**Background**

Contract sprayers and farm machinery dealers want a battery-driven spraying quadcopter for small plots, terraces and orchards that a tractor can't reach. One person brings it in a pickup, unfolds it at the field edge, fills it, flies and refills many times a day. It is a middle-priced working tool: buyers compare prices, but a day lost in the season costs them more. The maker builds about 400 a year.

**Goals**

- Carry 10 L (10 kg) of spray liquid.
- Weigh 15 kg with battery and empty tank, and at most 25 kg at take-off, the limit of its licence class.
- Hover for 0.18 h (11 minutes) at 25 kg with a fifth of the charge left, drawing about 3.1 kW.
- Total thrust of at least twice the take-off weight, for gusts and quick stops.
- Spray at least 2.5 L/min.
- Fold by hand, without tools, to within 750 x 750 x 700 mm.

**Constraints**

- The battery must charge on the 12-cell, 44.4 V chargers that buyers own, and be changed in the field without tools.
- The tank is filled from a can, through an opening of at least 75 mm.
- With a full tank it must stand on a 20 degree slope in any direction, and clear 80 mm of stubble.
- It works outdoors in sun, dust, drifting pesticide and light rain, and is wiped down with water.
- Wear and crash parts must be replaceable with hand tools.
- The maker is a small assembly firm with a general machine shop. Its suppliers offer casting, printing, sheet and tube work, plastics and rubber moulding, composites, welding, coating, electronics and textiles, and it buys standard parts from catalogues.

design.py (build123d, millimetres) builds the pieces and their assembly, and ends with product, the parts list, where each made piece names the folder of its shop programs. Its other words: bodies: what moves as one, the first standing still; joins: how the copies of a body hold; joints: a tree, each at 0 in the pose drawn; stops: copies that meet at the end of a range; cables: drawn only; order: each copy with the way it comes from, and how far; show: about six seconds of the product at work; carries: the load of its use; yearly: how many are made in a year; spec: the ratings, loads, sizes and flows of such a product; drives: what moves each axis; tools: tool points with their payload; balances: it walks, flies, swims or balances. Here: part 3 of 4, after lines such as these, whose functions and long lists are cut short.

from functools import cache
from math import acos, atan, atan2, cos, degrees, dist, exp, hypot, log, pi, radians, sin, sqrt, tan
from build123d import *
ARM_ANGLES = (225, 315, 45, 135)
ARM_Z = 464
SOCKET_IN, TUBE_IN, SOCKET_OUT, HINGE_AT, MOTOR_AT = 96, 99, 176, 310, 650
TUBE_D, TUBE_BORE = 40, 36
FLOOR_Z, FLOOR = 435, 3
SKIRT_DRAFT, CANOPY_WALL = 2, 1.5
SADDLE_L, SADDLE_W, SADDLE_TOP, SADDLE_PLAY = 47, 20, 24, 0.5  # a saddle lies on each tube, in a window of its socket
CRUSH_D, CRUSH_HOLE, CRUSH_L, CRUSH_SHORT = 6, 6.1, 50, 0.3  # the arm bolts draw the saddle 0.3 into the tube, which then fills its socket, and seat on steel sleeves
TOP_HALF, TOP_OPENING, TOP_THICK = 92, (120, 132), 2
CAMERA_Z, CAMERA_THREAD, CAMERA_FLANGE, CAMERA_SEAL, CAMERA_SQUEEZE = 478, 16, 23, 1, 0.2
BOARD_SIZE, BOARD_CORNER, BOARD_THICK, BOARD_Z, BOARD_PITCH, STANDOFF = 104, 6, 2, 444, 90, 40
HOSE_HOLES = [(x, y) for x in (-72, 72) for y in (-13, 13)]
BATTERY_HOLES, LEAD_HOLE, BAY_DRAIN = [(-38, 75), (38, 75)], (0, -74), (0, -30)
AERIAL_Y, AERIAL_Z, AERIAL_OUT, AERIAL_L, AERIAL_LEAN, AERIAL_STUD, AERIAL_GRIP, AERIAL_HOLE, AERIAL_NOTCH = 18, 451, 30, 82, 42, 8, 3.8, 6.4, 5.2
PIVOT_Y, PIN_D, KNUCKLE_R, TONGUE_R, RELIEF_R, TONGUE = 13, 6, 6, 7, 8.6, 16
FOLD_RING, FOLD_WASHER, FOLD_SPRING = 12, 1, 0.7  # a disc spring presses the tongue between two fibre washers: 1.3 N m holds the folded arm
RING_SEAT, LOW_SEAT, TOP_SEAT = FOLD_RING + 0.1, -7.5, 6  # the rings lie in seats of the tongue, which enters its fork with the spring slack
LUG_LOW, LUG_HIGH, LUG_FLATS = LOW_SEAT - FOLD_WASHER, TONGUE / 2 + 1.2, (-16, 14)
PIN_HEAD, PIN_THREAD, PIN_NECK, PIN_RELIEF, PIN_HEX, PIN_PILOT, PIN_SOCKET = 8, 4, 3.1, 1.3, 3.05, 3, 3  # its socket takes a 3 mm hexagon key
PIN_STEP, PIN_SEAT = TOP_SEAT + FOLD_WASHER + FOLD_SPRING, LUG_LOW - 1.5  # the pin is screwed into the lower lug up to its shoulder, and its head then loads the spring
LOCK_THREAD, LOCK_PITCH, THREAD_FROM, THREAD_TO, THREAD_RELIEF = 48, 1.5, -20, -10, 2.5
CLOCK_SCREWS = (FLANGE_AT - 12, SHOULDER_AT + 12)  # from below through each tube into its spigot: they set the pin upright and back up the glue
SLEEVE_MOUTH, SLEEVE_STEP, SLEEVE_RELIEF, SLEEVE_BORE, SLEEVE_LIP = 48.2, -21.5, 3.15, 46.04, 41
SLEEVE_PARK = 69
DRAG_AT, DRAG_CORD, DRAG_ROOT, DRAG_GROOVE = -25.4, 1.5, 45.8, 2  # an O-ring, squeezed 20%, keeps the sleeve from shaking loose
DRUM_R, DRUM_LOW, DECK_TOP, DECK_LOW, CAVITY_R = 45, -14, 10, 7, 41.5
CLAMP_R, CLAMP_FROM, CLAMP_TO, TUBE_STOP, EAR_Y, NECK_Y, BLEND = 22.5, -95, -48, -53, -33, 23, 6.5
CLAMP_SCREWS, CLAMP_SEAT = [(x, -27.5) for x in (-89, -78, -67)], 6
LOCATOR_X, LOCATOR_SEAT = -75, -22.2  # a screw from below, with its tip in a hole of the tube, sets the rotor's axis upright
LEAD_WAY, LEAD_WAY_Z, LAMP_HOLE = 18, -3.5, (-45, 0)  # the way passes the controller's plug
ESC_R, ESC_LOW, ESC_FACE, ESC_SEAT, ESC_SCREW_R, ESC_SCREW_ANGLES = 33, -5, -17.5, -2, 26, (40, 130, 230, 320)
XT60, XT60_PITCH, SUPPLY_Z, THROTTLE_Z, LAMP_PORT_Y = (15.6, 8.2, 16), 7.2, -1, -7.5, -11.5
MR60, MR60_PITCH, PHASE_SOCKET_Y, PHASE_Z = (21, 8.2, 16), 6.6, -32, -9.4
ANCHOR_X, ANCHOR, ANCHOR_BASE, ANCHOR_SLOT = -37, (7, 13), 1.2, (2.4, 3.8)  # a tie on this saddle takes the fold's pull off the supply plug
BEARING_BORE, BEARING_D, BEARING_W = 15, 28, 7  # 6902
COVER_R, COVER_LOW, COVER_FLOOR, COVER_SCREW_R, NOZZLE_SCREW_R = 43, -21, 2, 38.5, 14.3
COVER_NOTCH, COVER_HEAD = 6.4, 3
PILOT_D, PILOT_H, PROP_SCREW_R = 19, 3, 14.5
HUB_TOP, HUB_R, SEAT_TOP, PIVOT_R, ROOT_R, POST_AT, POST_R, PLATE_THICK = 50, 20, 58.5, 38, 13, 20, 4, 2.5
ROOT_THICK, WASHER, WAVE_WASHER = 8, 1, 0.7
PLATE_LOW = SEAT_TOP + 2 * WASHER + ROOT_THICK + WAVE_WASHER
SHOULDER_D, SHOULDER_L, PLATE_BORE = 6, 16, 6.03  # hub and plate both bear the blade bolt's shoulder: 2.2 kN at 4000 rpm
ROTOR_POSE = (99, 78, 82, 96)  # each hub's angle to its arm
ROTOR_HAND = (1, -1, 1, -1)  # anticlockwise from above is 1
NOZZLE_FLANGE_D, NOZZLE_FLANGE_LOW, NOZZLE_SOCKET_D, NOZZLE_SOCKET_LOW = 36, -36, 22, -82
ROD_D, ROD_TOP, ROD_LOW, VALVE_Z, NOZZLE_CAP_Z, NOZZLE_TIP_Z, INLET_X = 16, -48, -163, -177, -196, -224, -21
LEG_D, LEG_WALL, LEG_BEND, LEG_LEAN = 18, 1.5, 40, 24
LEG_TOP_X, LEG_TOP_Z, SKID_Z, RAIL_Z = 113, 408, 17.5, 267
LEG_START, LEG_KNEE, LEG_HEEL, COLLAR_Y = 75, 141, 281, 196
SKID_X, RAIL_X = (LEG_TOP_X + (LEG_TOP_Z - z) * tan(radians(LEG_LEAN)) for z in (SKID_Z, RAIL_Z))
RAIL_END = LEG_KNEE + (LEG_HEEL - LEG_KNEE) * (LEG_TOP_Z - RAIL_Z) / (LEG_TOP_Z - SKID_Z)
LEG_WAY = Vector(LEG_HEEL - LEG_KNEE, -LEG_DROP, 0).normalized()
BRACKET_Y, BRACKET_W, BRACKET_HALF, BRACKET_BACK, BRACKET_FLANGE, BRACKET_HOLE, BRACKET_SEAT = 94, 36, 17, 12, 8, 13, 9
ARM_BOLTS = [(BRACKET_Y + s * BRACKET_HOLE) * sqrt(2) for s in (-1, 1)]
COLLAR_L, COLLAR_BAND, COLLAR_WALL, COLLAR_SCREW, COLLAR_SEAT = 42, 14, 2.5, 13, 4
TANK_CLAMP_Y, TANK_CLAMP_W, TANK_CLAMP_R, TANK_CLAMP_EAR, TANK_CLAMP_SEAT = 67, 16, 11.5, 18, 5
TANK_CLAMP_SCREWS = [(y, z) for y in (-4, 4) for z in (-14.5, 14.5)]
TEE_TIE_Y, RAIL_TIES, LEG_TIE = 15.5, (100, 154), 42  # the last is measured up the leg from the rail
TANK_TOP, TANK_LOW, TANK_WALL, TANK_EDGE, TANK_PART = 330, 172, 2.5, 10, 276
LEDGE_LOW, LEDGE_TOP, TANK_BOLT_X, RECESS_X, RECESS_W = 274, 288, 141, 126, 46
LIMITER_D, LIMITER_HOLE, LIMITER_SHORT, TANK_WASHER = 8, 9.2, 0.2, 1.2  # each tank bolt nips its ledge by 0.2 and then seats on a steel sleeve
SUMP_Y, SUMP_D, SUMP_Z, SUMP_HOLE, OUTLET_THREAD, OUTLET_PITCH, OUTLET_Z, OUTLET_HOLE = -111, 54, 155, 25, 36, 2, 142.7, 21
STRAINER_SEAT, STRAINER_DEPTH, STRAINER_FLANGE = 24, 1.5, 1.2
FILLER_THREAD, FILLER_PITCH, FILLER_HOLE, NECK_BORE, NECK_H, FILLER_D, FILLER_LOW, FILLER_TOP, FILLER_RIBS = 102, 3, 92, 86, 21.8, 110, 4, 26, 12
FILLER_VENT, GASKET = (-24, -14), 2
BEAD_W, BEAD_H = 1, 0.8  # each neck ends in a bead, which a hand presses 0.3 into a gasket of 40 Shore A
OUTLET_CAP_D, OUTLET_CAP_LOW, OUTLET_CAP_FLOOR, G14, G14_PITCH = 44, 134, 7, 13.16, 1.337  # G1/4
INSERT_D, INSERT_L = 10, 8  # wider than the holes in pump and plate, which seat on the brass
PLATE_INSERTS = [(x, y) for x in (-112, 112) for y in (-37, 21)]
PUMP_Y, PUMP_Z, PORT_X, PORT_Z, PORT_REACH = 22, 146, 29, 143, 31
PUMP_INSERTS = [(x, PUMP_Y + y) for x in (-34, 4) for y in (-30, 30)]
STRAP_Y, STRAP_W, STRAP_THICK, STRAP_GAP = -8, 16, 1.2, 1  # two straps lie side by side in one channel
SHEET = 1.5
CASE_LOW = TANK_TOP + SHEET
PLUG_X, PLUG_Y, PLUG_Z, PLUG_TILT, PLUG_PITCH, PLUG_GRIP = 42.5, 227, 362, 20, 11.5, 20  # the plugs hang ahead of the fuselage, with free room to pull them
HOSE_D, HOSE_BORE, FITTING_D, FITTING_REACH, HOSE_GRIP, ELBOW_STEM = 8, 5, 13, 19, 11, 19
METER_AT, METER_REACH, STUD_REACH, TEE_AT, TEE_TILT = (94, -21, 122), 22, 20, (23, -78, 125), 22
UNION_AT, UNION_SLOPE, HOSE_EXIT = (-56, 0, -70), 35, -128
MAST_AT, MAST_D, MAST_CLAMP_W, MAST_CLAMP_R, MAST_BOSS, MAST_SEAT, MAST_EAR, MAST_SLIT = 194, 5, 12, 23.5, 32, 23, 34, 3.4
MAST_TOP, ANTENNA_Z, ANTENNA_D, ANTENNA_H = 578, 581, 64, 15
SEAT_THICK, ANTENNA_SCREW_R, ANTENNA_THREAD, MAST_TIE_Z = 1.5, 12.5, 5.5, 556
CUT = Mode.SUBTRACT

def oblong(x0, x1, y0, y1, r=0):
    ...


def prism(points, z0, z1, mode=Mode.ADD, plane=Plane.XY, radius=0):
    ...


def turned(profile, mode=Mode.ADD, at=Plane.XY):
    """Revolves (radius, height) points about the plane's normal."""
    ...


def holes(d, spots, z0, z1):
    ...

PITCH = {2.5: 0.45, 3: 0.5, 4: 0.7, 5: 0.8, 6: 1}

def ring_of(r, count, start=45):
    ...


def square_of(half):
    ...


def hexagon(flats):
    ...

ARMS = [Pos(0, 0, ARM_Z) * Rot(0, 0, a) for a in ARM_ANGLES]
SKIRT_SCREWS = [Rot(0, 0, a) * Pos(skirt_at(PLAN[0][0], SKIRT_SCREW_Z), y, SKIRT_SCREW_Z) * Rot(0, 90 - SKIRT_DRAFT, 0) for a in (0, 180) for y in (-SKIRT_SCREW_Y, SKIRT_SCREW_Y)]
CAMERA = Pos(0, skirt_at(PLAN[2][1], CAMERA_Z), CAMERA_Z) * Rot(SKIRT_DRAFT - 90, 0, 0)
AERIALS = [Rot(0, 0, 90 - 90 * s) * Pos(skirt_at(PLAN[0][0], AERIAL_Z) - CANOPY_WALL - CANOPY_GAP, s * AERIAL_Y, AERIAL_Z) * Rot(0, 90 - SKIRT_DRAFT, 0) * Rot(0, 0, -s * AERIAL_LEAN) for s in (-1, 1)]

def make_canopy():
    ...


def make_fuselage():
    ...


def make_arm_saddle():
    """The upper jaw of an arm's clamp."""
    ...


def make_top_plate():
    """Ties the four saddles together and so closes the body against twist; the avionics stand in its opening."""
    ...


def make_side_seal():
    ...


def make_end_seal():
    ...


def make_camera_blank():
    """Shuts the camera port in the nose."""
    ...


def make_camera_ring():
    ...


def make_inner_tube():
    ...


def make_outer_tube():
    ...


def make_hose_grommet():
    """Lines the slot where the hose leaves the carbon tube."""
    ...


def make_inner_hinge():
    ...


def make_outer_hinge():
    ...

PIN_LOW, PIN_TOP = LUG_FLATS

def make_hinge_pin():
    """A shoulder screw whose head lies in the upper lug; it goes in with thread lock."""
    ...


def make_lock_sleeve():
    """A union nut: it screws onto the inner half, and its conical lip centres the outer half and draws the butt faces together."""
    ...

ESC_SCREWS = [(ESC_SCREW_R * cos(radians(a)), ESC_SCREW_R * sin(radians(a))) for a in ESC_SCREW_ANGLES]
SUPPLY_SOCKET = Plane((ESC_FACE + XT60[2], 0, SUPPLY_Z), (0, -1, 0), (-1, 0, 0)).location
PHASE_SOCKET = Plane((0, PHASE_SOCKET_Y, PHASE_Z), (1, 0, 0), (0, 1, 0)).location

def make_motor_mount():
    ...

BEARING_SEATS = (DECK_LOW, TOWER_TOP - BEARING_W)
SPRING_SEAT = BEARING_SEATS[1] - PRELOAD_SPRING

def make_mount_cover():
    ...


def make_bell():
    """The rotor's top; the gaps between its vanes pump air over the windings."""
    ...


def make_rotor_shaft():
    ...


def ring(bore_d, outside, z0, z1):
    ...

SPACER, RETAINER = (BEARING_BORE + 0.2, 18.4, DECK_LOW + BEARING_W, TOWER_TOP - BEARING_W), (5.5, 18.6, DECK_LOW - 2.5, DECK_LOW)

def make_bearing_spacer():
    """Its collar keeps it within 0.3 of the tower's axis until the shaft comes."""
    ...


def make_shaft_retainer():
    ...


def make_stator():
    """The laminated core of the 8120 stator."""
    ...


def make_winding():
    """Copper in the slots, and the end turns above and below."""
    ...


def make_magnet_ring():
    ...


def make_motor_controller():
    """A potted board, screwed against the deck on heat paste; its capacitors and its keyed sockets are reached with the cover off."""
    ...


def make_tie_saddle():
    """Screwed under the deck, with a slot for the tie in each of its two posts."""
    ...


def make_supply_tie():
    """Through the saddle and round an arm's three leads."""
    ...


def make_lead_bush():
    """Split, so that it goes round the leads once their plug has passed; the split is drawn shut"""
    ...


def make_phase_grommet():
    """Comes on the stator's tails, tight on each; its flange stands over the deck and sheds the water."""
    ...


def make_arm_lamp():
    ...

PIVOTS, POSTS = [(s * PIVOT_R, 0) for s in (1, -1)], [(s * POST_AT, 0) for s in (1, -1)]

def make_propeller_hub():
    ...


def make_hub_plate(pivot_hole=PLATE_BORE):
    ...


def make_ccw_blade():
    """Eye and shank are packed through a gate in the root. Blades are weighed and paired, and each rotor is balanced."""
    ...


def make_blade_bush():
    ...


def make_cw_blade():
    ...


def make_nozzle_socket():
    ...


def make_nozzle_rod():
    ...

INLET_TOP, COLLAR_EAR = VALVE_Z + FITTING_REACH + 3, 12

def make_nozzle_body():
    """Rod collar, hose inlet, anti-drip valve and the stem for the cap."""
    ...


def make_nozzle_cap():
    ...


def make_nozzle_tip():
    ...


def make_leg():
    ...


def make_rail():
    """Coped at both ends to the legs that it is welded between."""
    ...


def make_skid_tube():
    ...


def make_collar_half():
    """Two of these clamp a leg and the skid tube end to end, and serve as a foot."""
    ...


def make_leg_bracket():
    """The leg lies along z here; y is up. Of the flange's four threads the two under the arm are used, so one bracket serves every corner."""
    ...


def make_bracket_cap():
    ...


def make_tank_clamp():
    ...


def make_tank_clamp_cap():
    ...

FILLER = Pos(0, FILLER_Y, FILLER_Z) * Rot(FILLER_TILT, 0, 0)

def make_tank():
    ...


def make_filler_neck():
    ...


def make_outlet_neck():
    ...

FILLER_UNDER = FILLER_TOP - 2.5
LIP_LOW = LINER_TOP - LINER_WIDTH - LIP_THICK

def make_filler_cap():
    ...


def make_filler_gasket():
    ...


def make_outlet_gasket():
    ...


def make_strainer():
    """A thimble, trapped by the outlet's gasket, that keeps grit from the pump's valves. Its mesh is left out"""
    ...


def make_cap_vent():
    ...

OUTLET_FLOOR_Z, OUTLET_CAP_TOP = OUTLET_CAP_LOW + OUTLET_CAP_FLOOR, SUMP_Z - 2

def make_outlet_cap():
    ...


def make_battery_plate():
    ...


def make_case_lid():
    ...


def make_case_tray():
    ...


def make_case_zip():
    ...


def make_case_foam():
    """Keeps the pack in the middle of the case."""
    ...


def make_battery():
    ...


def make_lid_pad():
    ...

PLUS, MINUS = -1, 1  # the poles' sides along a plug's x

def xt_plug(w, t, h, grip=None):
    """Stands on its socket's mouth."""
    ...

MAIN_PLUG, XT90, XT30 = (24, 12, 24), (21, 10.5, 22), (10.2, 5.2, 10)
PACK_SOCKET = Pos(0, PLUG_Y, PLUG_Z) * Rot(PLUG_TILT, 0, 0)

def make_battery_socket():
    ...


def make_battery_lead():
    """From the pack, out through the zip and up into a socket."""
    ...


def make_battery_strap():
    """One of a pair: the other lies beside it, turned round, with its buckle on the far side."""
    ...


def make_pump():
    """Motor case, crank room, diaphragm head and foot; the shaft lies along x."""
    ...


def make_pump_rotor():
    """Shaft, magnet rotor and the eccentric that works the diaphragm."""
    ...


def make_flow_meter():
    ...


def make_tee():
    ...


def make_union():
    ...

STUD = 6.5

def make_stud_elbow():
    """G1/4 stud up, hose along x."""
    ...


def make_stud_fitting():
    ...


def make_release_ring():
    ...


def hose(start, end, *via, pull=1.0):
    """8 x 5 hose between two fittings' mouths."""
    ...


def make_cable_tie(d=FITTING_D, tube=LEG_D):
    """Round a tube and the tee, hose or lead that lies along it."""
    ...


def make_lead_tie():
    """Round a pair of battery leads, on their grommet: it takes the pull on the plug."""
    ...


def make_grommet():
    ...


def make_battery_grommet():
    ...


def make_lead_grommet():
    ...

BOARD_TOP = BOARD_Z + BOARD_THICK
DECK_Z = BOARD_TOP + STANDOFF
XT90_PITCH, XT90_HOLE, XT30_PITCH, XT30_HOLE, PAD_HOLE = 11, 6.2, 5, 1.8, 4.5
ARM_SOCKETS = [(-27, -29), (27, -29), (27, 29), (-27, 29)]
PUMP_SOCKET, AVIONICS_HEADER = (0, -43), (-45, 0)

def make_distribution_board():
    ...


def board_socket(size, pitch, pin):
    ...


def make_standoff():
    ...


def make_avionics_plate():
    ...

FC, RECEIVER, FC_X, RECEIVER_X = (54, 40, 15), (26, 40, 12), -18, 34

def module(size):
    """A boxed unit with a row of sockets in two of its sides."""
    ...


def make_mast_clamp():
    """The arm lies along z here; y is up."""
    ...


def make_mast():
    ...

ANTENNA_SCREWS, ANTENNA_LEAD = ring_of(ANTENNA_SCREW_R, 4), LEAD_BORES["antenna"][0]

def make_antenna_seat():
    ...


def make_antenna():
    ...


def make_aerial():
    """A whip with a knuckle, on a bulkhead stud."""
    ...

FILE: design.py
# ---------------------------------------------------------------- standard parts

@cache
def cap_screw(d, length):
    head = {2.5: 4.5, 3: 5.5, 4: 7, 5: 8.5}[d]
    with BuildPart() as screw:
        turned([(0, -length), (0.4 * d, -length), (d / 2, 0.1 * d - length), (d / 2, 0), (head / 2, 0), (head / 2, 0.9 * d), (head / 2 - 0.1 * d, d), (0, d)])
        prism(hexagon({2.5: 2, 3: 2.5, 4: 3, 5: 4}[d]), 0.45 * d, d, CUT)
    return screw.part


@cache
def button_screw(d, length):
    with BuildPart() as screw:
        turned([(0, -length), (0.4 * d, -length), (d / 2, 0.1 * d - length), (d / 2, 0), (0.95 * d, 0), (0.95 * d, 0.08 * d), (0.86 * d, 0.22 * d), (0.4 * d, 0.55 * d), (0, 0.55 * d)])
        prism(hexagon({3: 2, 4: 2.5, 5: 3}[d]), 0.15 * d, d, CUT)
    return screw.part


@cache
def flat_screw(length):
    """ISO 10642, M3."""
    with BuildPart() as screw:
        turned([(0, -length), (1.2, -length), (1.5, 0.3 - length), (1.5, -1.86), (3.36, 0), (0, 0)])
        prism(hexagon(2), -1.2, 0, CUT)
    return screw.part


@cache
def tapping_screw(length):
    with BuildPart() as screw:
        turned([(0, -length), (0.3, -length), (1.45, 2.3 - length), (1.45, 0), (2.75, 0), (2.75, 1.4), (1.8, 2.4), (0, 2.4)])
        for w, l in ((3, 0.7), (0.7, 3)):
            prism(oblong(-w / 2, w / 2, -l / 2, l / 2), 1.2, 3, CUT)
    return screw.part


def make_blade_bolt():
    """ISO 7379 shoulder screw, 6 x 16 with an M5 end."""
    r, end = SHOULDER_D / 2 - 0.01, -SHOULDER_L
    with BuildPart() as bolt:
        turned([(0, end - 9.5), (2, end - 9.5), (2.5, end - 9), (2.5, end), (r, end), (r, 0), (5, 0), (5, 4), (4.5, 4.5), (0, 4.5)])
        prism(hexagon(3), 2, 5, CUT)
    return bolt.part


def nut(d, flats, height):
    with BuildPart() as piece:
        prism(hexagon(flats), 0, height)
        holes(d, [(0, 0)], 0, height)
    return piece.part


BALL_TRACK, BALL_PLAY = (18, 2.5, 4.5), 0.03  # shields and balls are drawn as part of the outer ring, the balls as a band in the inner ring's track


def make_inner_ring():
    d, low, top = BALL_TRACK
    with BuildPart() as race:
        add(ring(BEARING_BORE, 19.2, 0, BEARING_W))
        add(ring(d, BEARING_D, low, top), mode=CUT)
    return race.part


def make_outer_ring():
    d, low, top = BALL_TRACK
    with BuildPart() as race:
        add([ring(19.6, BEARING_D, 0, BEARING_W), ring(d + 4 * BALL_PLAY, BEARING_D, low + BALL_PLAY, top - BALL_PLAY)])
    return race.part


def make_drag_ring():
    with BuildPart() as cord:
        Torus((DRAG_ROOT - 0.1 + DRAG_CORD) / 2, DRAG_CORD / 2)
    return cord.part


# ---------------------------------------------------------------- places

def place(at, x=None, z=(0, 0, 1)):
    return Plane(at, x, z).location


def point(where, x=0, y=0, z=0):
    return [round(v, 3) for v in (where * Pos(x, y, z)).position]


def way_of(where, x=0, y=0, z=0):
    return [round(v, 5) for v in (where * Pos(x, y, z)).position - where.position]


DOWN, SIDEWAYS, SIDES = Rot(180, 0, 0), Rot(0, 90, 0), (-1, 1)
HINGES = [arm * Pos(HINGE_AT, 0, 0) for arm in ARMS]
MOTORS = [arm * Pos(MOTOR_AT, 0, 0) for arm in ARMS]
ROTORS = [motor * Rot(0, 0, a) for motor, a in zip(MOTORS, ROTOR_POSE)]
SEATS = [rotor * Rot(0, 0, a) * Pos(PIVOT_R, 0, SEAT_TOP) for rotor in ROTORS for a in (0, 180)]
ROOTS = [seat * Pos(0, 0, WASHER + ROOT_THICK / 2) for seat in SEATS]
UNIONS = [motor * Pos(UNION_AT) * Rot(0, 90 + UNION_SLOPE, 0) for motor in MOTORS]


def leaning(s, x, z, along):
    """In the plane of one skid loop."""
    return place((s * x, 0, z), (0, along, 0), Vector(0, along, 0).cross(Vector(-s * sin(radians(LEG_LEAN)), 0, cos(radians(LEG_LEAN)))))


COLLARS = [Pos(s * SKID_X, e * COLLAR_Y, SKID_Z) * Rot(0, 0, 90 * s) * Rot(turn, 0, 0) for s in SIDES for e in SIDES for turn in (0, 180)]
BRACKETS = [place((s * LEG_TOP_X, e * BRACKET_Y, LEG_TOP_Z), (s, 0, 0), (0, -s, 0)) for s in SIDES for e in SIDES]
TANK_CLAMPS = [place((s * RAIL_X, e * TANK_CLAMP_Y, RAIL_Z), (s, 0, 0), (0, -s, 0)) for s in SIDES for e in SIDES]
TANK_BOLTS = [Pos(s * TANK_BOLT_X, e * TANK_CLAMP_Y, LEDGE_TOP) for s in SIDES for e in SIDES]
PUMP, METER = Pos(0, PUMP_Y, PUMP_Z), Pos(METER_AT)
ELBOWS = [Pos(0, SUMP_Y, OUTLET_CAP_LOW - ELBOW_STEM), place((PORT_X, PUMP_Y + PORT_REACH + ELBOW_STEM, PORT_Z), (1, 0, 0), (0, -1, 0))]
STUDS = [METER * place((0, s * METER_REACH, 0), (1, 0, 0), (0, s, 0)) for s in SIDES] + [place((PORT_X, PUMP_Y - PORT_REACH, PORT_Z), (1, 0, 0), (0, -1, 0))]
TEES = [Pos(TEE_AT) * Rot(TEE_TILT - 90, 0, 0)] + [place((s * RAIL_X, 0, RAIL_Z - (LEG_D + FITTING_D) / 2), (0, 1, 0), (0, 0, -1)) for s in SIDES]
MOUTH = Pos(0, 0, FITTING_REACH)
TEE_MOUTHS = [[tee * Rot(0, a, 0) * MOUTH for a in (-90, 90, 0)] for tee in TEES]
UNION_MOUTHS = [[union * MOUTH, union * DOWN * MOUTH] for union in UNIONS]
STUD_MOUTHS = [stud * Pos(0, 0, STUD_REACH) for stud in STUDS]
MAST_CLAMP = ARMS[0] * place((MAST_AT, 0, 0), (0, 1, 0), (1, 0, 0))
MAST = Pos(*point(ARMS[0], MAST_AT)[:2], 0)
ARM_OUTLETS = [Pos(x, y, BOARD_TOP) * Rot(0, 0, 180 * (y < 0)) for x, y in ARM_SOCKETS]  # seen from the centre, each has its plus on the left
BATTERY_SOCKETS = [Pos(s * PLUG_X) * PACK_SOCKET for s in SIDES]
CORNERS = [(s, e) for s in SIDES for e in SIDES]
HOSE_ASIDE = 90 - LEG_LEAN  # each arm's hose lies on the tank's side of rail and leg


def along_rail(s, y, turn):
    """On a rail's axis; -y points down, turned toward the tank."""
    return place((s * RAIL_X, y, RAIL_Z), (s, 0, 0), (0, -s, 0)) * Rot(0, 0, -turn)


def along_leg(s, e, up):
    """On a leg's axis, so far above the rail; -y points toward the tank."""
    loop = Plane(leaning(s, RAIL_X, RAIL_Z, e))
    way, inward = loop.x_dir * -LEG_WAY.X - loop.y_dir * LEG_WAY.Y, loop.z_dir * (-s * e)
    return place(loop.origin + loop.x_dir * RAIL_END + way * up, way.cross(inward), way)


def make_sump_hose():
    return hose(ELBOWS[0] * SIDEWAYS * MOUTH, STUD_MOUTHS[0], pull=1.1)


def make_meter_hose():
    return hose(STUD_MOUTHS[1], ELBOWS[1] * SIDEWAYS * MOUTH, pull=1.1)


def make_pump_hose():
    return hose(STUD_MOUTHS[2], TEE_MOUTHS[0][2])


def make_left_hose():
    return hose(TEE_MOUTHS[0][0], TEE_MOUTHS[1][2], (-70, -72, 124), (-148, -36, 158))


def make_right_hose():
    return hose(TEE_MOUTHS[0][1], TEE_MOUTHS[2][2], (92, -68, 138), (152, -32, 166))


def make_nozzle_hose():
    return hose(Pos(UNION_AT) * Rot(0, 90 + UNION_SLOPE, 0) * MOUTH, Pos(INLET_X, 0, INLET_TOP), (INLET_X - 0.6, 0, -118))


if __name__ == "__main__":
    inner_tube, outer_tube, inner_hinge, outer_hinge, sleeve, pin = make_inner_tube(), make_outer_tube(), make_inner_hinge(), make_outer_hinge(), make_lock_sleeve(), make_hinge_pin()
    mount, cover, bell, shaft, spacer, retainer = make_motor_mount(), make_mount_cover(), make_bell(), make_rotor_shaft(), make_bearing_spacer(), make_shaft_retainer()

    stator, winding, magnets, esc, lamp, hub, hub_plate = make_stator(), make_winding(), make_magnet_ring(), make_motor_controller(), make_arm_lamp(), make_propeller_hub(), make_hub_plate()
    inner_ring, outer_ring = make_inner_ring(), make_outer_ring()
    preload_spring, phase_grommet, phase_plug = ring(22.5, BEARING_D - 0.2, SPRING_SEAT, BEARING_SEATS[1]), make_phase_grommet(), xt_plug(*MR60)
    supply_plug, tie_saddle, supply_tie, pack_lead = xt_plug(*XT60), make_tie_saddle(), make_supply_tie(), make_battery_lead()
    blade_washer, wave_washer, blade_bolt, blade_bush = ring(6.2, 22, 0, WASHER), ring(6.4, 12, 0, WAVE_WASHER), make_blade_bolt(), make_blade_bush()
    fold_washer, fold_spring = ring(6.2, FOLD_RING, 0, FOLD_WASHER), ring(6.2, FOLD_RING, PIN_STEP - FOLD_SPRING, PIN_STEP)
    nozzle_socket, rod, nozzle, nozzle_cap, tip, nozzle_hose = make_nozzle_socket(), make_nozzle_rod(), make_nozzle_body(), make_nozzle_cap(), make_nozzle_tip(), make_nozzle_hose()
    leg, rail, skid, collar, bracket, bracket_cap, clamp, clamp_cap = make_leg(), make_rail(), make_skid_tube(), make_collar_half(), make_leg_bracket(), make_bracket_cap(), make_tank_clamp(), make_tank_clamp_cap()
    tee, union, elbow, stud, release, tie, grommet = make_tee(), make_union(), make_stud_elbow(), make_stud_fitting(), make_release_ring(), make_cable_tie(), make_grommet()
    pack_socket, pack_plug, arm_socket, arm_plug = make_battery_socket(), xt_plug(*MAIN_PLUG, PLUG_GRIP), board_socket(XT90, XT90_PITCH, XT90_HOLE - 0.2), xt_plug(*XT90)
    standoff, aerial, bush, rubber_washer = make_standoff(), make_aerial(), make_lead_bush(), ring(6.1, 11, 0, 1.5)
    m3_insert, m4_insert, m5_washer, m6_nut = ring(3, 4, -5, 0), ring(4, INSERT_D, -INSERT_L, 0), ring(5.3, 15, 0, TANK_WASHER), nut(6, 10, 3)
    m4_washer, wide_washer, crush_sleeve = ring(4.3, 9, 0, 0.8), ring(4.3, 12, 0, 1), ring(4.2, CRUSH_D, 0, CRUSH_L)
    drag_ring, hose_grommet, lead_tie, hose_tie, battery_grommet = make_drag_ring(), make_hose_grommet(), make_lead_tie(), make_cable_tie(HOSE_D), make_battery_grommet()
    saddle, strap, side_seal, end_seal, limiter = make_arm_saddle(), make_battery_strap(), make_side_seal(), make_end_seal(), ring(5.3, LIMITER_D, LEDGE_LOW - LEDGE_TOP, -LIMITER_SHORT)
    assembly = Compound(children=[
        Location() * make_fuselage(),  # Fuselage-1
        Location() * make_canopy(),  # Canopy-1
        *[Rot(0, 0, turn) * side_seal for turn in (0, 180)],  # Side seal
        *[Rot(0, 0, turn) * end_seal for turn in (0, 180)],  # End seal
        *[at * tapping_screw(9.5) for at in SKIRT_SCREWS],  # Canopy screw
        CAMERA * ring(CAMERA_THREAD, CAMERA_FLANGE - 1, 0, CAMERA_SEAL),  # Camera seal-1
        CAMERA * Pos(0, 0, CAMERA_SEAL - CAMERA_SQUEEZE) * make_camera_blank(),  # Camera blank-1
        CAMERA * Pos(0, 0, -CANOPY_WALL) * make_camera_ring(),  # Camera ring-1
        *[Pos(x, y, FLOOR_Z) * grommet for x, y in HOSE_HOLES],  # Grommet
        *[Pos(x, y, FLOOR_Z) * battery_grommet for x, y in BATTERY_HOLES],  # Battery grommet
        Pos(*LEAD_HOLE, FLOOR_Z) * make_lead_grommet(),  # Lead grommet-1
        *[Pos(x, y, FLOOR_Z + FLOOR + 1.5) * lead_tie for x, y in BATTERY_HOLES],  # Lead tie
        *[Pos(x, y, BOARD_Z) * m3_insert for x, y in square_of(BOARD_PITCH / 2)],  # Board insert
        Pos(0, 0, BOARD_Z) * make_distribution_board(),  # Distribution board-1
        *[at * arm_socket for at in ARM_OUTLETS],  # Arm socket
        *[at * Pos(0, 0, XT90[2]) * arm_plug for at in ARM_OUTLETS],  # Arm plug
        Pos(*PUMP_SOCKET, BOARD_TOP) * board_socket(XT30, XT30_PITCH, XT30_HOLE - 0.2),  # Pump socket-1
        Pos(*PUMP_SOCKET, BOARD_TOP + XT30[2]) * xt_plug(*XT30),  # Pump plug-1
        *[Pos(x, y, BOARD_TOP) * standoff for x, y in square_of(BOARD_PITCH / 2)],  # Standoff
        Pos(0, 0, DECK_Z) * make_avionics_plate(),  # Avionics plate-1
        *[Pos(x, y, DECK_Z + SHEET) * cap_screw(3, 8) for x, y in square_of(BOARD_PITCH / 2)],  # Avionics screw
        Pos(FC_X, 0, DECK_Z + SHEET) * module(FC),  # Flight controller-1
        Pos(RECEIVER_X, 0, DECK_Z + SHEET) * module(RECEIVER),  # Receiver-1
        *[at * aerial for at in AERIALS],  # Aerial
        *[at * Pos(0, 0, -AERIAL_GRIP) * rubber_washer for at in AERIALS],  # Aerial washer
        *[at * Pos(0, 0, -AERIAL_GRIP) * DOWN * m6_nut for at in AERIALS],  # Aerial nut
        MAST_CLAMP * make_mast_clamp(),  # Mast clamp-1
        MAST_CLAMP * Pos(7, 4.5 - MAST_EAR, 0) * SIDEWAYS * cap_screw(3, 12),  # Mast screw-1
        MAST * make_mast(),  # Mast-1
        MAST * Pos(0, 0, ANTENNA_Z) * make_antenna_seat(),  # Antenna seat-1
        MAST * Pos(0, 0, ANTENNA_Z) * make_antenna(),  # Satellite antenna-1
        *[MAST * Pos(x, y, ANTENNA_Z - SEAT_THICK) * DOWN * button_screw(3, 6) for x, y in ANTENNA_SCREWS],  # Antenna screw
        MAST * Pos(0, 0, MAST_TIE_Z) * make_cable_tie(ANTENNA_LEAD, MAST_D),  # Mast tie-1
        *[at * inner_tube for at in ARMS],  # Inner tube
        *[at * Pos(x, 0, FLOOR_Z - ARM_Z) * crush_sleeve for at in ARMS for x in ARM_BOLTS],  # Crush sleeve
        *[at * saddle for at in ARMS],  # Arm saddle
        Location() * make_top_plate(),  # Top plate-1
        *[at * Pos(x, 0, SADDLE_TOP + TOP_THICK) * cap_screw(4, 60) for at in ARMS for x in ARM_BOLTS],  # Arm bolt
        *[at * inner_hinge for at in HINGES],  # Inner hinge
        *[at * Pos(DRAG_AT, 0, 0) * SIDEWAYS * drag_ring for at in HINGES],  # Sleeve O-ring
        *[at * Pos(0, PIVOT_Y, 0) * pin for at in HINGES],  # Hinge pin
        *[at * Pos(0, PIVOT_Y, z) * fold_washer for at in HINGES for z in (LUG_LOW, TOP_SEAT)],  # Fold washer
        *[at * Pos(0, PIVOT_Y, 0) * fold_spring for at in HINGES],  # Fold spring
        *[at * outer_hinge for at in HINGES],  # Outer hinge
        *[at * Pos(x, 0, -TUBE_D / 2) * DOWN * flat_screw(4) for at in HINGES for x in CLOCK_SCREWS],  # Spigot screw
        *[at * sleeve for at in HINGES],  # Lock sleeve
        *[at * outer_tube for at in ARMS],  # Outer tube
        *[at * hose_grommet for at in ARMS],  # Hose grommet
        *[at * mount for at in MOTORS],  # Motor mount
        *[at * Pos(x, y, CLAMP_SEAT) * cap_screw(3, 16) for at in MOTORS for x, y in CLAMP_SCREWS],  # Mount screw
        *[at * Pos(LOCATOR_X, 0, LOCATOR_SEAT) * DOWN * button_screw(3, 4) for at in MOTORS],  # Locating screw
        *[at * stator for at in MOTORS],  # Stator
        *[at * winding for at in MOTORS],  # Stator winding
        *[at * Pos(0, 0, z) * outer_ring for at in MOTORS for z in BEARING_SEATS],  # Bearing outer ring
        *[at * Pos(0, 0, z) * inner_ring for at in MOTORS for z in BEARING_SEATS],  # Bearing inner ring
        *[at * spacer for at in MOTORS],  # Bearing spacer
        *[at * preload_spring for at in MOTORS],  # Preload spring
        *[at * shaft for at in ROTORS],  # Rotor shaft
        *[at * bell for at in ROTORS],  # Motor bell
        *[at * magnets for at in ROTORS],  # Magnet ring
        *[at * retainer for at in ROTORS],  # Shaft retainer
        *[at * Pos(0, 0, RETAINER[2]) * DOWN * button_screw(5, 12) for at in ROTORS],  # Shaft screw with thread lock
        *[at * esc for at in MOTORS],  # Motor controller
        *[at * Pos(x, y, ESC_SEAT) * DOWN * cap_screw(3, 12) for at in MOTORS for x, y in ESC_SCREWS],  # Controller screw
        *[at * SUPPLY_SOCKET * Pos(0, 0, XT60[2]) * supply_plug for at in MOTORS],  # Controller plug
        *[at * PHASE_SOCKET * Pos(0, 0, MR60[2]) * phase_plug for at in MOTORS],  # Phase plug
        *[at * phase_grommet for at in MOTORS],  # Phase grommet
        *[at * Pos(ANCHOR_X) * tie_saddle for at in MOTORS],  # Tie saddle
        *[at * Pos(ANCHOR_X, 0, DECK_LOW - ANCHOR_BASE) * DOWN * button_screw(3, 4) for at in MOTORS],  # Saddle screw
        *[at * Pos(ANCHOR_X) * supply_tie for at in MOTORS],  # Supply tie
        *[at * Pos(TUBE_STOP, 0, LEAD_WAY_Z) * SIDEWAYS * bush for at in MOTORS],  # Lead bush
        *[at * lamp for at in MOTORS],  # Arm lamp
        *[at * cover for at in MOTORS],  # Mount cover
        *[at * Pos(x, y, COVER_LOW + COVER_HEAD) * DOWN * cap_screw(3, 10) for at in MOTORS for x, y in ring_of(COVER_SCREW_R, 4)],  # Cover screw
        *[at * hub for at in ROTORS],  # Propeller hub
        *[at * Pos(x, y, HUB_TOP) * cap_screw(4, 12) for at in ROTORS for x, y in ring_of(PROP_SCREW_R, 4)],  # Hub screw with thread lock
        *[at * Pos(0, 0, z) * blade_washer for at in SEATS for z in (0, WASHER + ROOT_THICK)],  # Blade washer
        *[at * Pos(0, 0, 2 * WASHER + ROOT_THICK) * wave_washer for at in SEATS],  # Wave washer
        *[at * make_ccw_blade() for k, at in enumerate(ROOTS) if ROTOR_HAND[k // 2] > 0],  # CCW propeller blade
        *[at * make_cw_blade() for k, at in enumerate(ROOTS) if ROTOR_HAND[k // 2] < 0],  # CW propeller blade
        *[at * blade_bush for at in ROOTS],  # Blade bush
        *[at * hub_plate for at in ROTORS],  # Hub plate
        *[at * Pos(x, y, PLATE_LOW + PLATE_THICK) * cap_screw(3, 8) for at in ROTORS for x, y in POSTS],  # Post screw with thread lock
        *[at * Pos(0, 0, PLATE_LOW + PLATE_THICK - SEAT_TOP) * blade_bolt for at in SEATS],  # Blade bolt with thread lock
        *[at * nozzle_socket for at in MOTORS],  # Nozzle socket
        *[at * Pos(x, y, NOZZLE_FLANGE_LOW) * DOWN * cap_screw(3, 20) for at in MOTORS for x, y in ring_of(NOZZLE_SCREW_R, 4)],  # Nozzle screw
        *[at * rod for at in MOTORS],  # Nozzle rod
        *[at * nozzle for at in MOTORS],  # Nozzle body
        *[at * Pos(5, COLLAR_EAR, ROD_LOW + 7) * SIDEWAYS * cap_screw(3, 10) for at in MOTORS],  # Rod screw
        *[at * nozzle_cap for at in MOTORS],  # Nozzle cap
        *[at * Rot(0, 0, -a) * tip for at, a in zip(MOTORS, ARM_ANGLES)],  # Nozzle tip
        *[at * nozzle_hose for at in MOTORS],  # Nozzle hose
        *[at * union for at in UNIONS],  # Hose union
        *[at * release for mouths in UNION_MOUTHS for at in mouths],  # Union release ring
        *[at * bracket for at in BRACKETS],  # Leg bracket
        *[at * bracket_cap for at in BRACKETS],  # Bracket cap
        *[at * Pos(BRACKET_SEAT, y, z) * SIDEWAYS * cap_screw(3, 16) for at in BRACKETS for y, z in square_of(BRACKET_HOLE)],  # Bracket screw
        *[leaning(s, LEG_TOP_X, LEG_TOP_Z, e) * leg for s in SIDES for e in SIDES],  # Leg
        *[leaning(s, RAIL_X, RAIL_Z, -s) * rail for s in SIDES],  # Tank rail
        *[leaning(s, SKID_X, SKID_Z, 1) * skid for s in SIDES],  # Skid tube
        *[at * collar for at in COLLARS],  # Collar half
        *[at * Pos(0, -COLLAR_SCREW, COLLAR_SEAT) * tapping_screw(13) for at in COLLARS],  # Collar screw
        *[at * clamp for at in TANK_CLAMPS],  # Tank clamp
        *[at * clamp_cap for at in TANK_CLAMPS],  # Tank clamp cap
        *[at * Pos(TANK_CLAMP_SEAT, y, z) * SIDEWAYS * cap_screw(2.5, 12) for at in TANK_CLAMPS for z, y in TANK_CLAMP_SCREWS],  # Tank clamp screw
        Location() * make_tank(),  # Tank-1
        *[at * limiter for at in TANK_BOLTS],  # Tank sleeve
        *[at * m5_washer for at in TANK_BOLTS],  # Tank washer
        *[at * Pos(0, 0, TANK_WASHER) * cap_screw(5, 25) for at in TANK_BOLTS],  # Tank bolt
        *[Pos(x, y, TANK_TOP) * m4_insert for x, y in PLATE_INSERTS],  # Tank insert
        *[Pos(x, y, TANK_LOW) * DOWN * m4_insert for x, y in PUMP_INSERTS],  # Tank insert
        FILLER * make_filler_neck(),  # Filler neck-1
        FILLER * make_filler_cap(),  # Filler cap-1
        FILLER * Pos(0, 0, FILLER_UNDER - GASKET) * make_filler_gasket(),  # Filler gasket-1
        FILLER * Pos(*FILLER_VENT, FILLER_TOP - 0.5) * Rot(0, 0, 40) * make_cap_vent(),  # Cap vent-1
        Pos(0, SUMP_Y, 0) * make_outlet_neck(),  # Outlet neck-1
        Pos(0, SUMP_Y, OUTLET_Z + STRAINER_DEPTH - STRAINER_FLANGE) * make_strainer(),  # Strainer-1
        Pos(0, SUMP_Y, 0) * make_outlet_cap(),  # Outlet cap-1
        Pos(0, SUMP_Y, OUTLET_FLOOR_Z) * make_outlet_gasket(),  # Outlet gasket-1
        PUMP * make_pump(),  # Pump-1
        PUMP * make_pump_rotor(),  # Pump rotor-1
        *[Pos(x, y, TANK_LOW - 4) * DOWN * m4_washer for x, y in PUMP_INSERTS],  # Pump washer
        *[Pos(x, y, TANK_LOW - 4.8) * DOWN * cap_screw(4, 12) for x, y in PUMP_INSERTS],  # Pump screw
        METER * make_flow_meter(),  # Flow meter-1
        *[at * elbow for at in ELBOWS],  # Stud elbow
        *[at * stud for at in STUDS],  # Stud fitting
        *[at * tee for at in TEES],  # Hose tee
        *[at * release for mouths in TEE_MOUTHS for at in mouths],  # Tee release ring
        Location() * make_sump_hose(),  # Sump hose-1
        Location() * make_meter_hose(),  # Meter hose-1
        Location() * make_pump_hose(),  # Pump hose-1
        Location() * make_left_hose(),  # Left hose-1
        Location() * make_right_hose(),  # Right hose-1
        *[along_rail(s, e * TEE_TIE_Y, 0) * tie for s, e in CORNERS],  # Cable tie
        *[at * hose_tie for s, e in CORNERS for at in (along_leg(s, e, LEG_TIE), *(along_rail(s, e * y, HOSE_ASIDE) for y in RAIL_TIES))],  # Hose tie
        Location() * make_battery_plate(),  # Battery plate-1
        *[Pos(x, y, CASE_LOW) * wide_washer for x, y in PLATE_INSERTS],  # Plate washer
        *[Pos(x, y, CASE_LOW + 1) * cap_screw(4, 10) for x, y in PLATE_INSERTS],  # Plate screw
        Location() * make_case_tray(),  # Case tray-1
        Location() * make_case_foam(),  # Case foam-1
        Location() * make_case_zip(),  # Case zip-1
        Location() * make_case_lid(),  # Case lid-1
        Location() * make_lid_pad(),  # Lid pad-1
        Location() * make_battery(),  # Battery-1
        *[Pos(s * PLUG_X + PLUS * PLUG_PITCH / 2) * pack_lead for s in SIDES],  # Battery plus lead
        *[Pos(s * PLUG_X + MINUS * PLUG_PITCH / 2) * pack_lead for s in SIDES],  # Battery minus lead
        *[at * pack_socket for at in BATTERY_SOCKETS],  # Battery socket
        *[at * Pos(0, 0, MAIN_PLUG[2]) * pack_plug for at in BATTERY_SOCKETS],  # Battery plug
        *[Pos(0, STRAP_Y) * Rot(0, 0, turn) * strap for turn in (0, 180)],  # Battery strap
    ])


# ---------------------------------------------------------------- product

def made(name, material, finish, **more):
    return {name: {"folder": name.lower().replace(" ", "_"), "material": material, "finish": finish, **more}}


def bought(name, what, finish=None, grams=None, **more):
    return {name: {"bought": what, **({"finish": finish} if finish else {}), **({"grams": grams} if grams else {}), **more}}


def thread(male, d, pitch, a, b):
    return {"male": male, "d": d, "pitch": pitch, "from": list(a), "to": list(b)}


def of(name, k=0, each=1):
    """The copies of a piece that belong to arm, side or clamp k."""
    return [f"{name}-{k * each + i + 1}" for i in range(each)]


def one(name, k=0):
    return f"{name}-{k + 1}"


def blade_copy(k):
    return one("CCW propeller blade" if ROTOR_HAND[k // 2] > 0 else "CW propeller blade", k // 4 * 2 + k % 2)


def put(copies, way=None, travel=None, **more):
    return {"put": [copies] if isinstance(copies, str) else copies, **({"from": list(way), "travel": travel} if way else {}), **more}


ALU, BLACK, PLASTIC, STEEL = "aluminium 6061-T6", "black anodised", "black plastic", "stainless steel"
NYLON = "PA6-GF30"
BLADE_NYLON = NYLON
SHELL = "fabric"  # EVA foam faced with fabric
MOTOR = "frameless outrunner motor 8120, 100 rpm/V, 48 V 80 A, 36 slots 40 poles, sensorless"
PUMP_UNIT = "brushless motor 48 V 60 W with controller and diaphragm pump head, 3.5 L/min, 5 bar"
NOZZLE, PACK_UNIT = "fan nozzle 110-02 with strainer and anti-drip valve", "lithium polymer pack 12S 44.4 V 16 Ah with protection, thermistor, balance lead and two 8 AWG leads with sockets"
TEE_UNIT, UNION_UNIT = "push-in tee for 8 mm hose", "push-in union for 8 mm hose"
PORT = PORT_Z - PUMP_Z

# Every screw into aluminium or steel goes in with medium thread lock. Wave and disc springs are drawn flat, at their fitted height
pieces = {
    **made("Fuselage", NYLON, PLASTIC), **made("Canopy", "ASA", "#c4c8ce paint"),
    **made("Camera blank", "acetal (POM)", PLASTIC, threads=[thread(True, CAMERA_THREAD, 1, (0, 0, -1.5), (0, 0, -8))]),
    **made("Camera ring", "acetal (POM)", PLASTIC, threads=[thread(False, CAMERA_THREAD, 1, (0, 0, 0), (0, 0, -5))]),
    **made("Distribution board", "FR4", "green"), **made("Avionics plate", "aluminium 5052-H32", BLACK),
    **made("Top plate", "aluminium 5052-H32", BLACK), **made("Arm saddle", "aluminium 6063-T6", BLACK), **made("Mast clamp", ALU, BLACK), **made("Antenna seat", ALU, BLACK),
    **made("Inner hinge", ALU, BLACK, threads=[thread(True, LOCK_THREAD, LOCK_PITCH, (THREAD_FROM, 0, 0), (THREAD_TO, 0, 0)), thread(False, PIN_THREAD, PITCH[PIN_THREAD], (0, PIVOT_Y, PIN_SEAT), (0, PIVOT_Y, PIN_LOW))]),
    **made("Outer hinge", ALU, BLACK), **made("Hinge pin", "stainless steel 303", STEEL, threads=[thread(True, PIN_THREAD, PITCH[PIN_THREAD], (0, 0, PIN_SEAT - PIN_RELIEF), (0, 0, PIN_LOW))]),
    **made("Lock sleeve", "aluminium 6063-T6", BLACK, threads=[thread(False, LOCK_THREAD, LOCK_PITCH, (SLEEVE_STEP, 0, 0), (THREAD_TO, 0, 0))]),
    **made("Motor mount", ALU, BLACK), **made("Mount cover", ALU, BLACK), **made("Motor bell", ALU, BLACK), **made("Rotor shaft", "stainless steel 303", STEEL),
    **made("Bearing spacer", "stainless steel 303", STEEL), **made("Shaft retainer", "stainless steel 303", STEEL), **made("Propeller hub", ALU, BLACK), **made("Hub plate", ALU, BLACK),
    **made("CCW propeller blade", BLADE_NYLON, "#202022 plastic"), **made("CW propeller blade", BLADE_NYLON, "#202022 plastic"), **made("Nozzle socket", ALU, BLACK),
    **made("Leg bracket", ALU, BLACK), **made("Bracket cap", ALU, BLACK), **made("Leg", ALU, "black paint"), **made("Tank rail", ALU, "black paint"), **made("Skid tube", ALU, "black paint"),
    **made("Collar half", NYLON, PLASTIC), **made("Tank clamp", ALU, BLACK), **made("Tank clamp cap", ALU, BLACK),
    **made("Tank", "HDPE", "#f0f0ee plastic"), **made("Outlet neck", "HDPE", "#f0f0ee plastic", threads=[thread(True, OUTLET_THREAD, OUTLET_PITCH, (0, 0, OUTLET_Z + BEAD_H), (0, 0, SUMP_Z - 4.65))]),
    **made("Filler neck", "HDPE", "#f0f0ee plastic", threads=[thread(True, FILLER_THREAD, FILLER_PITCH, (0, 0, 9), (0, 0, NECK_H - 2))]),
    **made("Filler cap", "PP", "#0a78e6 plastic", threads=[thread(False, FILLER_THREAD, FILLER_PITCH, (0, 0, FILLER_LOW), (0, 0, LIP_LOW - 4))]),
    **made("Filler gasket", "rubber EPDM", "black rubber"), **made("Outlet gasket", "rubber EPDM", "black rubber"),
    **made("Outlet cap", "PP", "white plastic", threads=[thread(False, OUTLET_THREAD, OUTLET_PITCH, (0, 0, OUTLET_FLOOR_Z + 3.15), (0, 0, OUTLET_CAP_TOP))]),
    **made("Battery plate", "aluminium 5052-H32", BLACK), **made("Case tray", SHELL, "black fabric"), **made("Case lid", SHELL, "black fabric"), **made("Case foam", "foam", "black foam"),

    **bought("Inner tube", "3K carbon fibre tube 40 x 36, cut and drilled", "#242426 plastic", 66, material="carbon fibre"),
    **bought("Outer tube", "3K carbon fibre tube 40 x 36, cut, drilled and slotted", "#242426 plastic", 98, material="carbon fibre"),
    **bought("Nozzle rod", "3K carbon fibre tube 16 x 14", "#242426 plastic", 8, material="carbon fibre"), **bought("Mast", "carbon fibre tube 5 x 3", "#242426 plastic", 2, material="carbon fibre"),
    **bought("Stator", MOTOR, "steel", 245), **bought("Stator winding", MOTOR, "copper", 110), **bought("Magnet ring", MOTOR, "blackened steel", 120),
    **bought("Bearing outer ring", "BEARING 6902"), **bought("Bearing inner ring", "BEARING 6902"),
    **bought("Motor controller", "potted field-oriented motor controller 12S 48 V 80 A", PLASTIC, 60), **bought("Arm lamp", "LED navigation lamp 5 V 1 W", "clear", 5),
    **bought("Controller plug", "XT60 keyed two-pole plug 60 A", "#f0b820 plastic", 3.5), **bought("Phase plug", "MR60 keyed three-pole plug 60 A", "#f0b820 plastic", 5),
    **bought("Phase grommet", "oval sealing grommet for a 25 x 11 slot, for three cables of 3.4", "black rubber", 1.5, material="silicone"),
    **bought("Tie saddle", "screw-on nylon cable tie saddle 13 x 7", PLASTIC, 0.4, material="PA6"), **bought("Supply tie", "nylon cable tie 3 x 100", PLASTIC, 0.3, flexible=True),
    **bought("Preload spring", "stainless wave spring for a 28 mm bearing, 22.5 x 27.8, free height 3.3, 65 N at 2", STEEL, 0.6),
    **bought("Fold washer", "fibre friction washer 6.2 x 12 x 1", "#4a2a1c plastic", 0.1, material="phenolic laminate"),
    **bought("Fold spring", "stainless disc spring 6.2 x 12 x 0.6, free height 0.95, 520 N at 0.7", STEEL, 0.4, flexible=True),
    **bought("Blade bush", "knurled brass bush 6.05 x 14 x 8", "brass", 8.5, material="brass C360"),
    **bought("Blade washer", "nylon washer 6.2 x 22 x 1", PLASTIC, 0.4, material="PA6"), **bought("Wave washer", "stainless wave spring washer 6.4 x 12 x 0.3, free height 1.2, 100 N at 0.7", STEEL, 0.2, flexible=True),
    **bought("Blade bolt with thread lock", "ISO 7379 shoulder screw 6 x 16, M5, class 12.9, zinc flake", "zinc steel", 7, threads=[thread(True, 5, 0.8, (0, 0, -SHOULDER_L), (0, 0, -SHOULDER_L - 9.5))]),
    **bought("Nozzle body", NOZZLE, PLASTIC, 28, material="PP", threads=[thread(False, 3, 0.5, (-0.6, COLLAR_EAR, ROD_LOW + 7), (-5, COLLAR_EAR, ROD_LOW + 7))]), **bought("Nozzle cap", NOZZLE, "#e01818 plastic", 7, material="PP"), **bought("Nozzle tip", NOZZLE, "#f2d010 plastic", 1, material="acetal (POM)"),
    **bought("Pump", PUMP_UNIT, PLASTIC, 260, threads=[thread(False, G14, G14_PITCH, (PORT_X, s * PORT_REACH, PORT), (PORT_X, s * (PORT_REACH - 9), PORT)) for s in SIDES]), **bought("Pump rotor", PUMP_UNIT, "steel", 80),

    **bought("Flow meter", "turbine flow meter G1/4, 0.3 to 6 L/min, 5 V", PLASTIC, 35, threads=[thread(False, G14, G14_PITCH, (0, s * METER_REACH, 0), (0, s * (METER_REACH - 8), 0)) for s in SIDES]),
    **bought("Stud elbow", "push-in stud elbow G1/4 with O-ring, for 8 mm hose", PLASTIC, 14, threads=[thread(True, G14, G14_PITCH, (0, 0, ELBOW_STEM), (0, 0, ELBOW_STEM + STUD))]),
    **bought("Stud fitting", "push-in stud fitting G1/4 with O-ring, for 8 mm hose", "nickel", 14, threads=[thread(True, G14, G14_PITCH, (0, 0, 0), (0, 0, -STUD))]),
    **bought("Hose tee", TEE_UNIT, PLASTIC, 8), **bought("Tee release ring", TEE_UNIT, "#1560d8 plastic", 0.5), **bought("Hose union", UNION_UNIT, PLASTIC, 5), **bought("Union release ring", UNION_UNIT, "#1560d8 plastic", 0.5),
    **{f"{name} hose": {"bought": "polyurethane hose 8 x 5", "material": "TPU", "finish": "#dfe2e6 plastic", "flexible": True, "tube": HOSE_D} for name in ("Sump", "Meter", "Pump", "Left", "Right", "Nozzle")},
    **bought("Cable tie", "nylon cable tie 3 x 100", PLASTIC, 0.4, flexible=True), **bought("Hose tie", "nylon cable tie 3 x 100", PLASTIC, 0.4, flexible=True), **bought("Mast tie", "nylon cable tie 3 x 100", PLASTIC, 0.2, flexible=True),
    **bought("Grommet", "rubber grommet 8 x 16 x 3", "black rubber", 1.2, material="rubber EPDM"), **bought("Battery grommet", "slit rubber grommet 28 x 3 for two cables of 6.5", "black rubber", 4, material="rubber EPDM"),
    **bought("Lead grommet", "slit rubber grommet 28 x 3 for four cables of 2 to 5", "black rubber", 4, material="rubber EPDM"),
    **{f"{name} seal": {"bought": "self-adhesive closed-cell EPDM foam tape 6 x 1.5", "material": "foam", "finish": "black foam", "grams": 0.3} for name in ("Side", "End")},
    **bought("Camera seal", "rubber washer 16 x 22 x 1", "black rubber", 0.2, material="rubber EPDM"), **bought("Lead bush", "split ribbed nylon push-in bush 18 x 16", PLASTIC, 0.5, material="PA6"),
    **bought("Hose grommet", "oval rubber grommet for a 13 x 30 slot", "black rubber", 0.6, material="rubber EPDM"), **bought("Lead tie", "nylon cable tie 3 x 100", PLASTIC, 0.3, flexible=True),
    **bought("Sleeve O-ring", "ORING 45x1.5", "black rubber", material="rubber EPDM"), **bought("Crush sleeve", "stainless spacer sleeve 6 x 4.2 x 50", STEEL, 5.7),
    **bought("Tank sleeve", "stainless compression limiter 8 x 5.3 x 13.8", STEEL, 3.1), **bought("Tank washer", "ISO 7093 wide stainless washer 5.3 x 15 x 1.2", STEEL, 1.5),
    **bought("Strainer", "flanged thimble strainer 21 mm, 50 mesh", "white plastic", 3, material="PP"),
    **bought("Cap vent", "snap-in breather valve 8 mm", "white plastic", 1, material="silicone"),
    **bought("Battery", PACK_UNIT, "#303034 plastic", 3920), **bought("Battery socket", PACK_UNIT, "#f0b820 plastic", 15),
    **bought("Battery plus lead", PACK_UNIT, "#c81e1e rubber", 15), **bought("Battery minus lead", PACK_UNIT, "black rubber", 15),
    **bought("Battery plug", "keyed two-pole anti-spark plug with 6 mm contacts, 150 A peak, 75 A lasting", "#f0b820 plastic", 15), **bought("Lid pad", "self-adhesive foam pad 120 x 160 x 8", "black foam", 5, material="foam"),
    **bought("Case zip", "zip band 12 mm", "#161616 plastic", 18, material="fabric"), **bought("Battery strap", "webbing strap 16 mm with cam buckle", "#101010 plastic", 18, material="fabric", flexible=True),
    **bought("Arm socket", "XT90 board socket 90 A", "#f0b820 plastic", 8), **bought("Arm plug", "XT90 plug 90 A", "#f0b820 plastic", 8),
    **bought("Pump socket", "XT30 board socket 30 A", "#f0b820 plastic", 1), **bought("Pump plug", "XT30 plug 30 A", "#f0b820 plastic", 1),
    **bought("Flight controller", "agricultural flight controller 5 V 3 W with gyroscopes, accelerometers and barometer", "#404044 plastic", 70), **bought("Receiver", "radio receiver with telemetry 5 V 1 W", PLASTIC, 16),
    **bought("Satellite antenna", "GNSS antenna with compass 5 V", "white plastic", 42, threads=[thread(False, 3, 0.5, (x, y, 0), (x, y, ANTENNA_THREAD)) for x, y in ANTENNA_SCREWS]),
    **bought("Aerial", "2.4 GHz whip aerial with M6 bulkhead stud", PLASTIC, 9, threads=[thread(True, 6, 1, (0, 0, 0), (0, 0, -AERIAL_STUD))]),
    **bought("Aerial washer", "rubber washer 6 x 11 x 1.5", "black rubber", 0.1, material="rubber EPDM"),
    **bought("Standoff", "aluminium hexagon standoff M3 x 40, male and female", "aluminium", 2.8, threads=[thread(True, 3, 0.5, (0, 0, 0), (0, 0, -6)), thread(False, 3, 0.5, (0, 0, STANDOFF), (0, 0, STANDOFF - 8))]),
    **{name: {"bought": size, "finish": STEEL} for name, size in {
        "Canopy screw": "TAPPING 2.9x9.5", "Avionics screw": "ISO4762 M3x8", "Aerial nut": "ISO4035 M6", "Mast screw": "ISO4762 M3x12", "Arm bolt": "ISO4762 M4x60", "Antenna screw": "ISO7380 M3x6",
        "Spigot screw": "ISO10642 M3x4", "Locating screw": "ISO7380 M3x4", "Saddle screw": "ISO7380 M3x4", "Controller screw": "ISO4762 M3x12",
        "Mount screw": "ISO4762 M3x16", "Shaft screw with thread lock": "ISO7380 M5x12", "Cover screw": "ISO4762 M3x10", "Rod screw": "ISO4762 M3x10", "Hub screw with thread lock": "ISO4762 M4x12", "Post screw with thread lock": "ISO4762 M3x8",
        "Nozzle screw": "ISO4762 M3x20", "Bracket screw": "ISO4762 M3x16", "Collar screw": "TAPPING 2.9x13", "Tank clamp screw": "ISO4762 M2.5x12",
        "Tank bolt": "ISO4762 M5x25", "Pump washer": "ISO7089 M4", "Pump screw": "ISO4762 M4x12", "Plate screw": "ISO4762 M4x10"}.items()},
    **bought("Plate washer", "ISO 7093 wide stainless washer 4.3 x 12 x 1", STEEL, 0.8), **bought("Board insert", "INSERT M3x5"),
    **bought("Tank insert", "knurled brass insert M4 x 8 for polyethylene, 10 across", "brass", 4.5, material="brass C360", threads=[thread(False, 4, PITCH[4], (0, 0, 0), (0, 0, -INSERT_L))]),
}

UP, UNDER, PARKED = (0, 0, 1), (0, 0, -1), SLEEVE_PARK / LOCK_PITCH * 360
BLADE_SWING = 120
bodies = {"frame": ["Fuselage-1"], "pump rotor": ["Pump rotor-1"], "filler cap": ["Filler cap-1", "Filler gasket-1", "Cap vent-1"]}
# The filler cap leaves its thread after about four turns and then lifts off
joints = [{"name": "pump", "type": "hinge", "on": "frame", "moves": "pump rotor", "at": point(PUMP), "axis": [1, 0, 0]},
          {"name": "filler", "type": "screw", "on": "frame", "moves": "filler cap", "at": point(FILLER), "axis": way_of(FILLER, z=1), "pitch": FILLER_PITCH, "range": [0, 2400], "comes_out": True}]
drives = [{"joint": "pump", "by": ["Pump-1", "Pump rotor-1"], "rated": 0.15, "peak": 0.3, "speed": 18000}]
joins, stops, arm_steps, rotor_steps, stow = [], [], [], [], {}
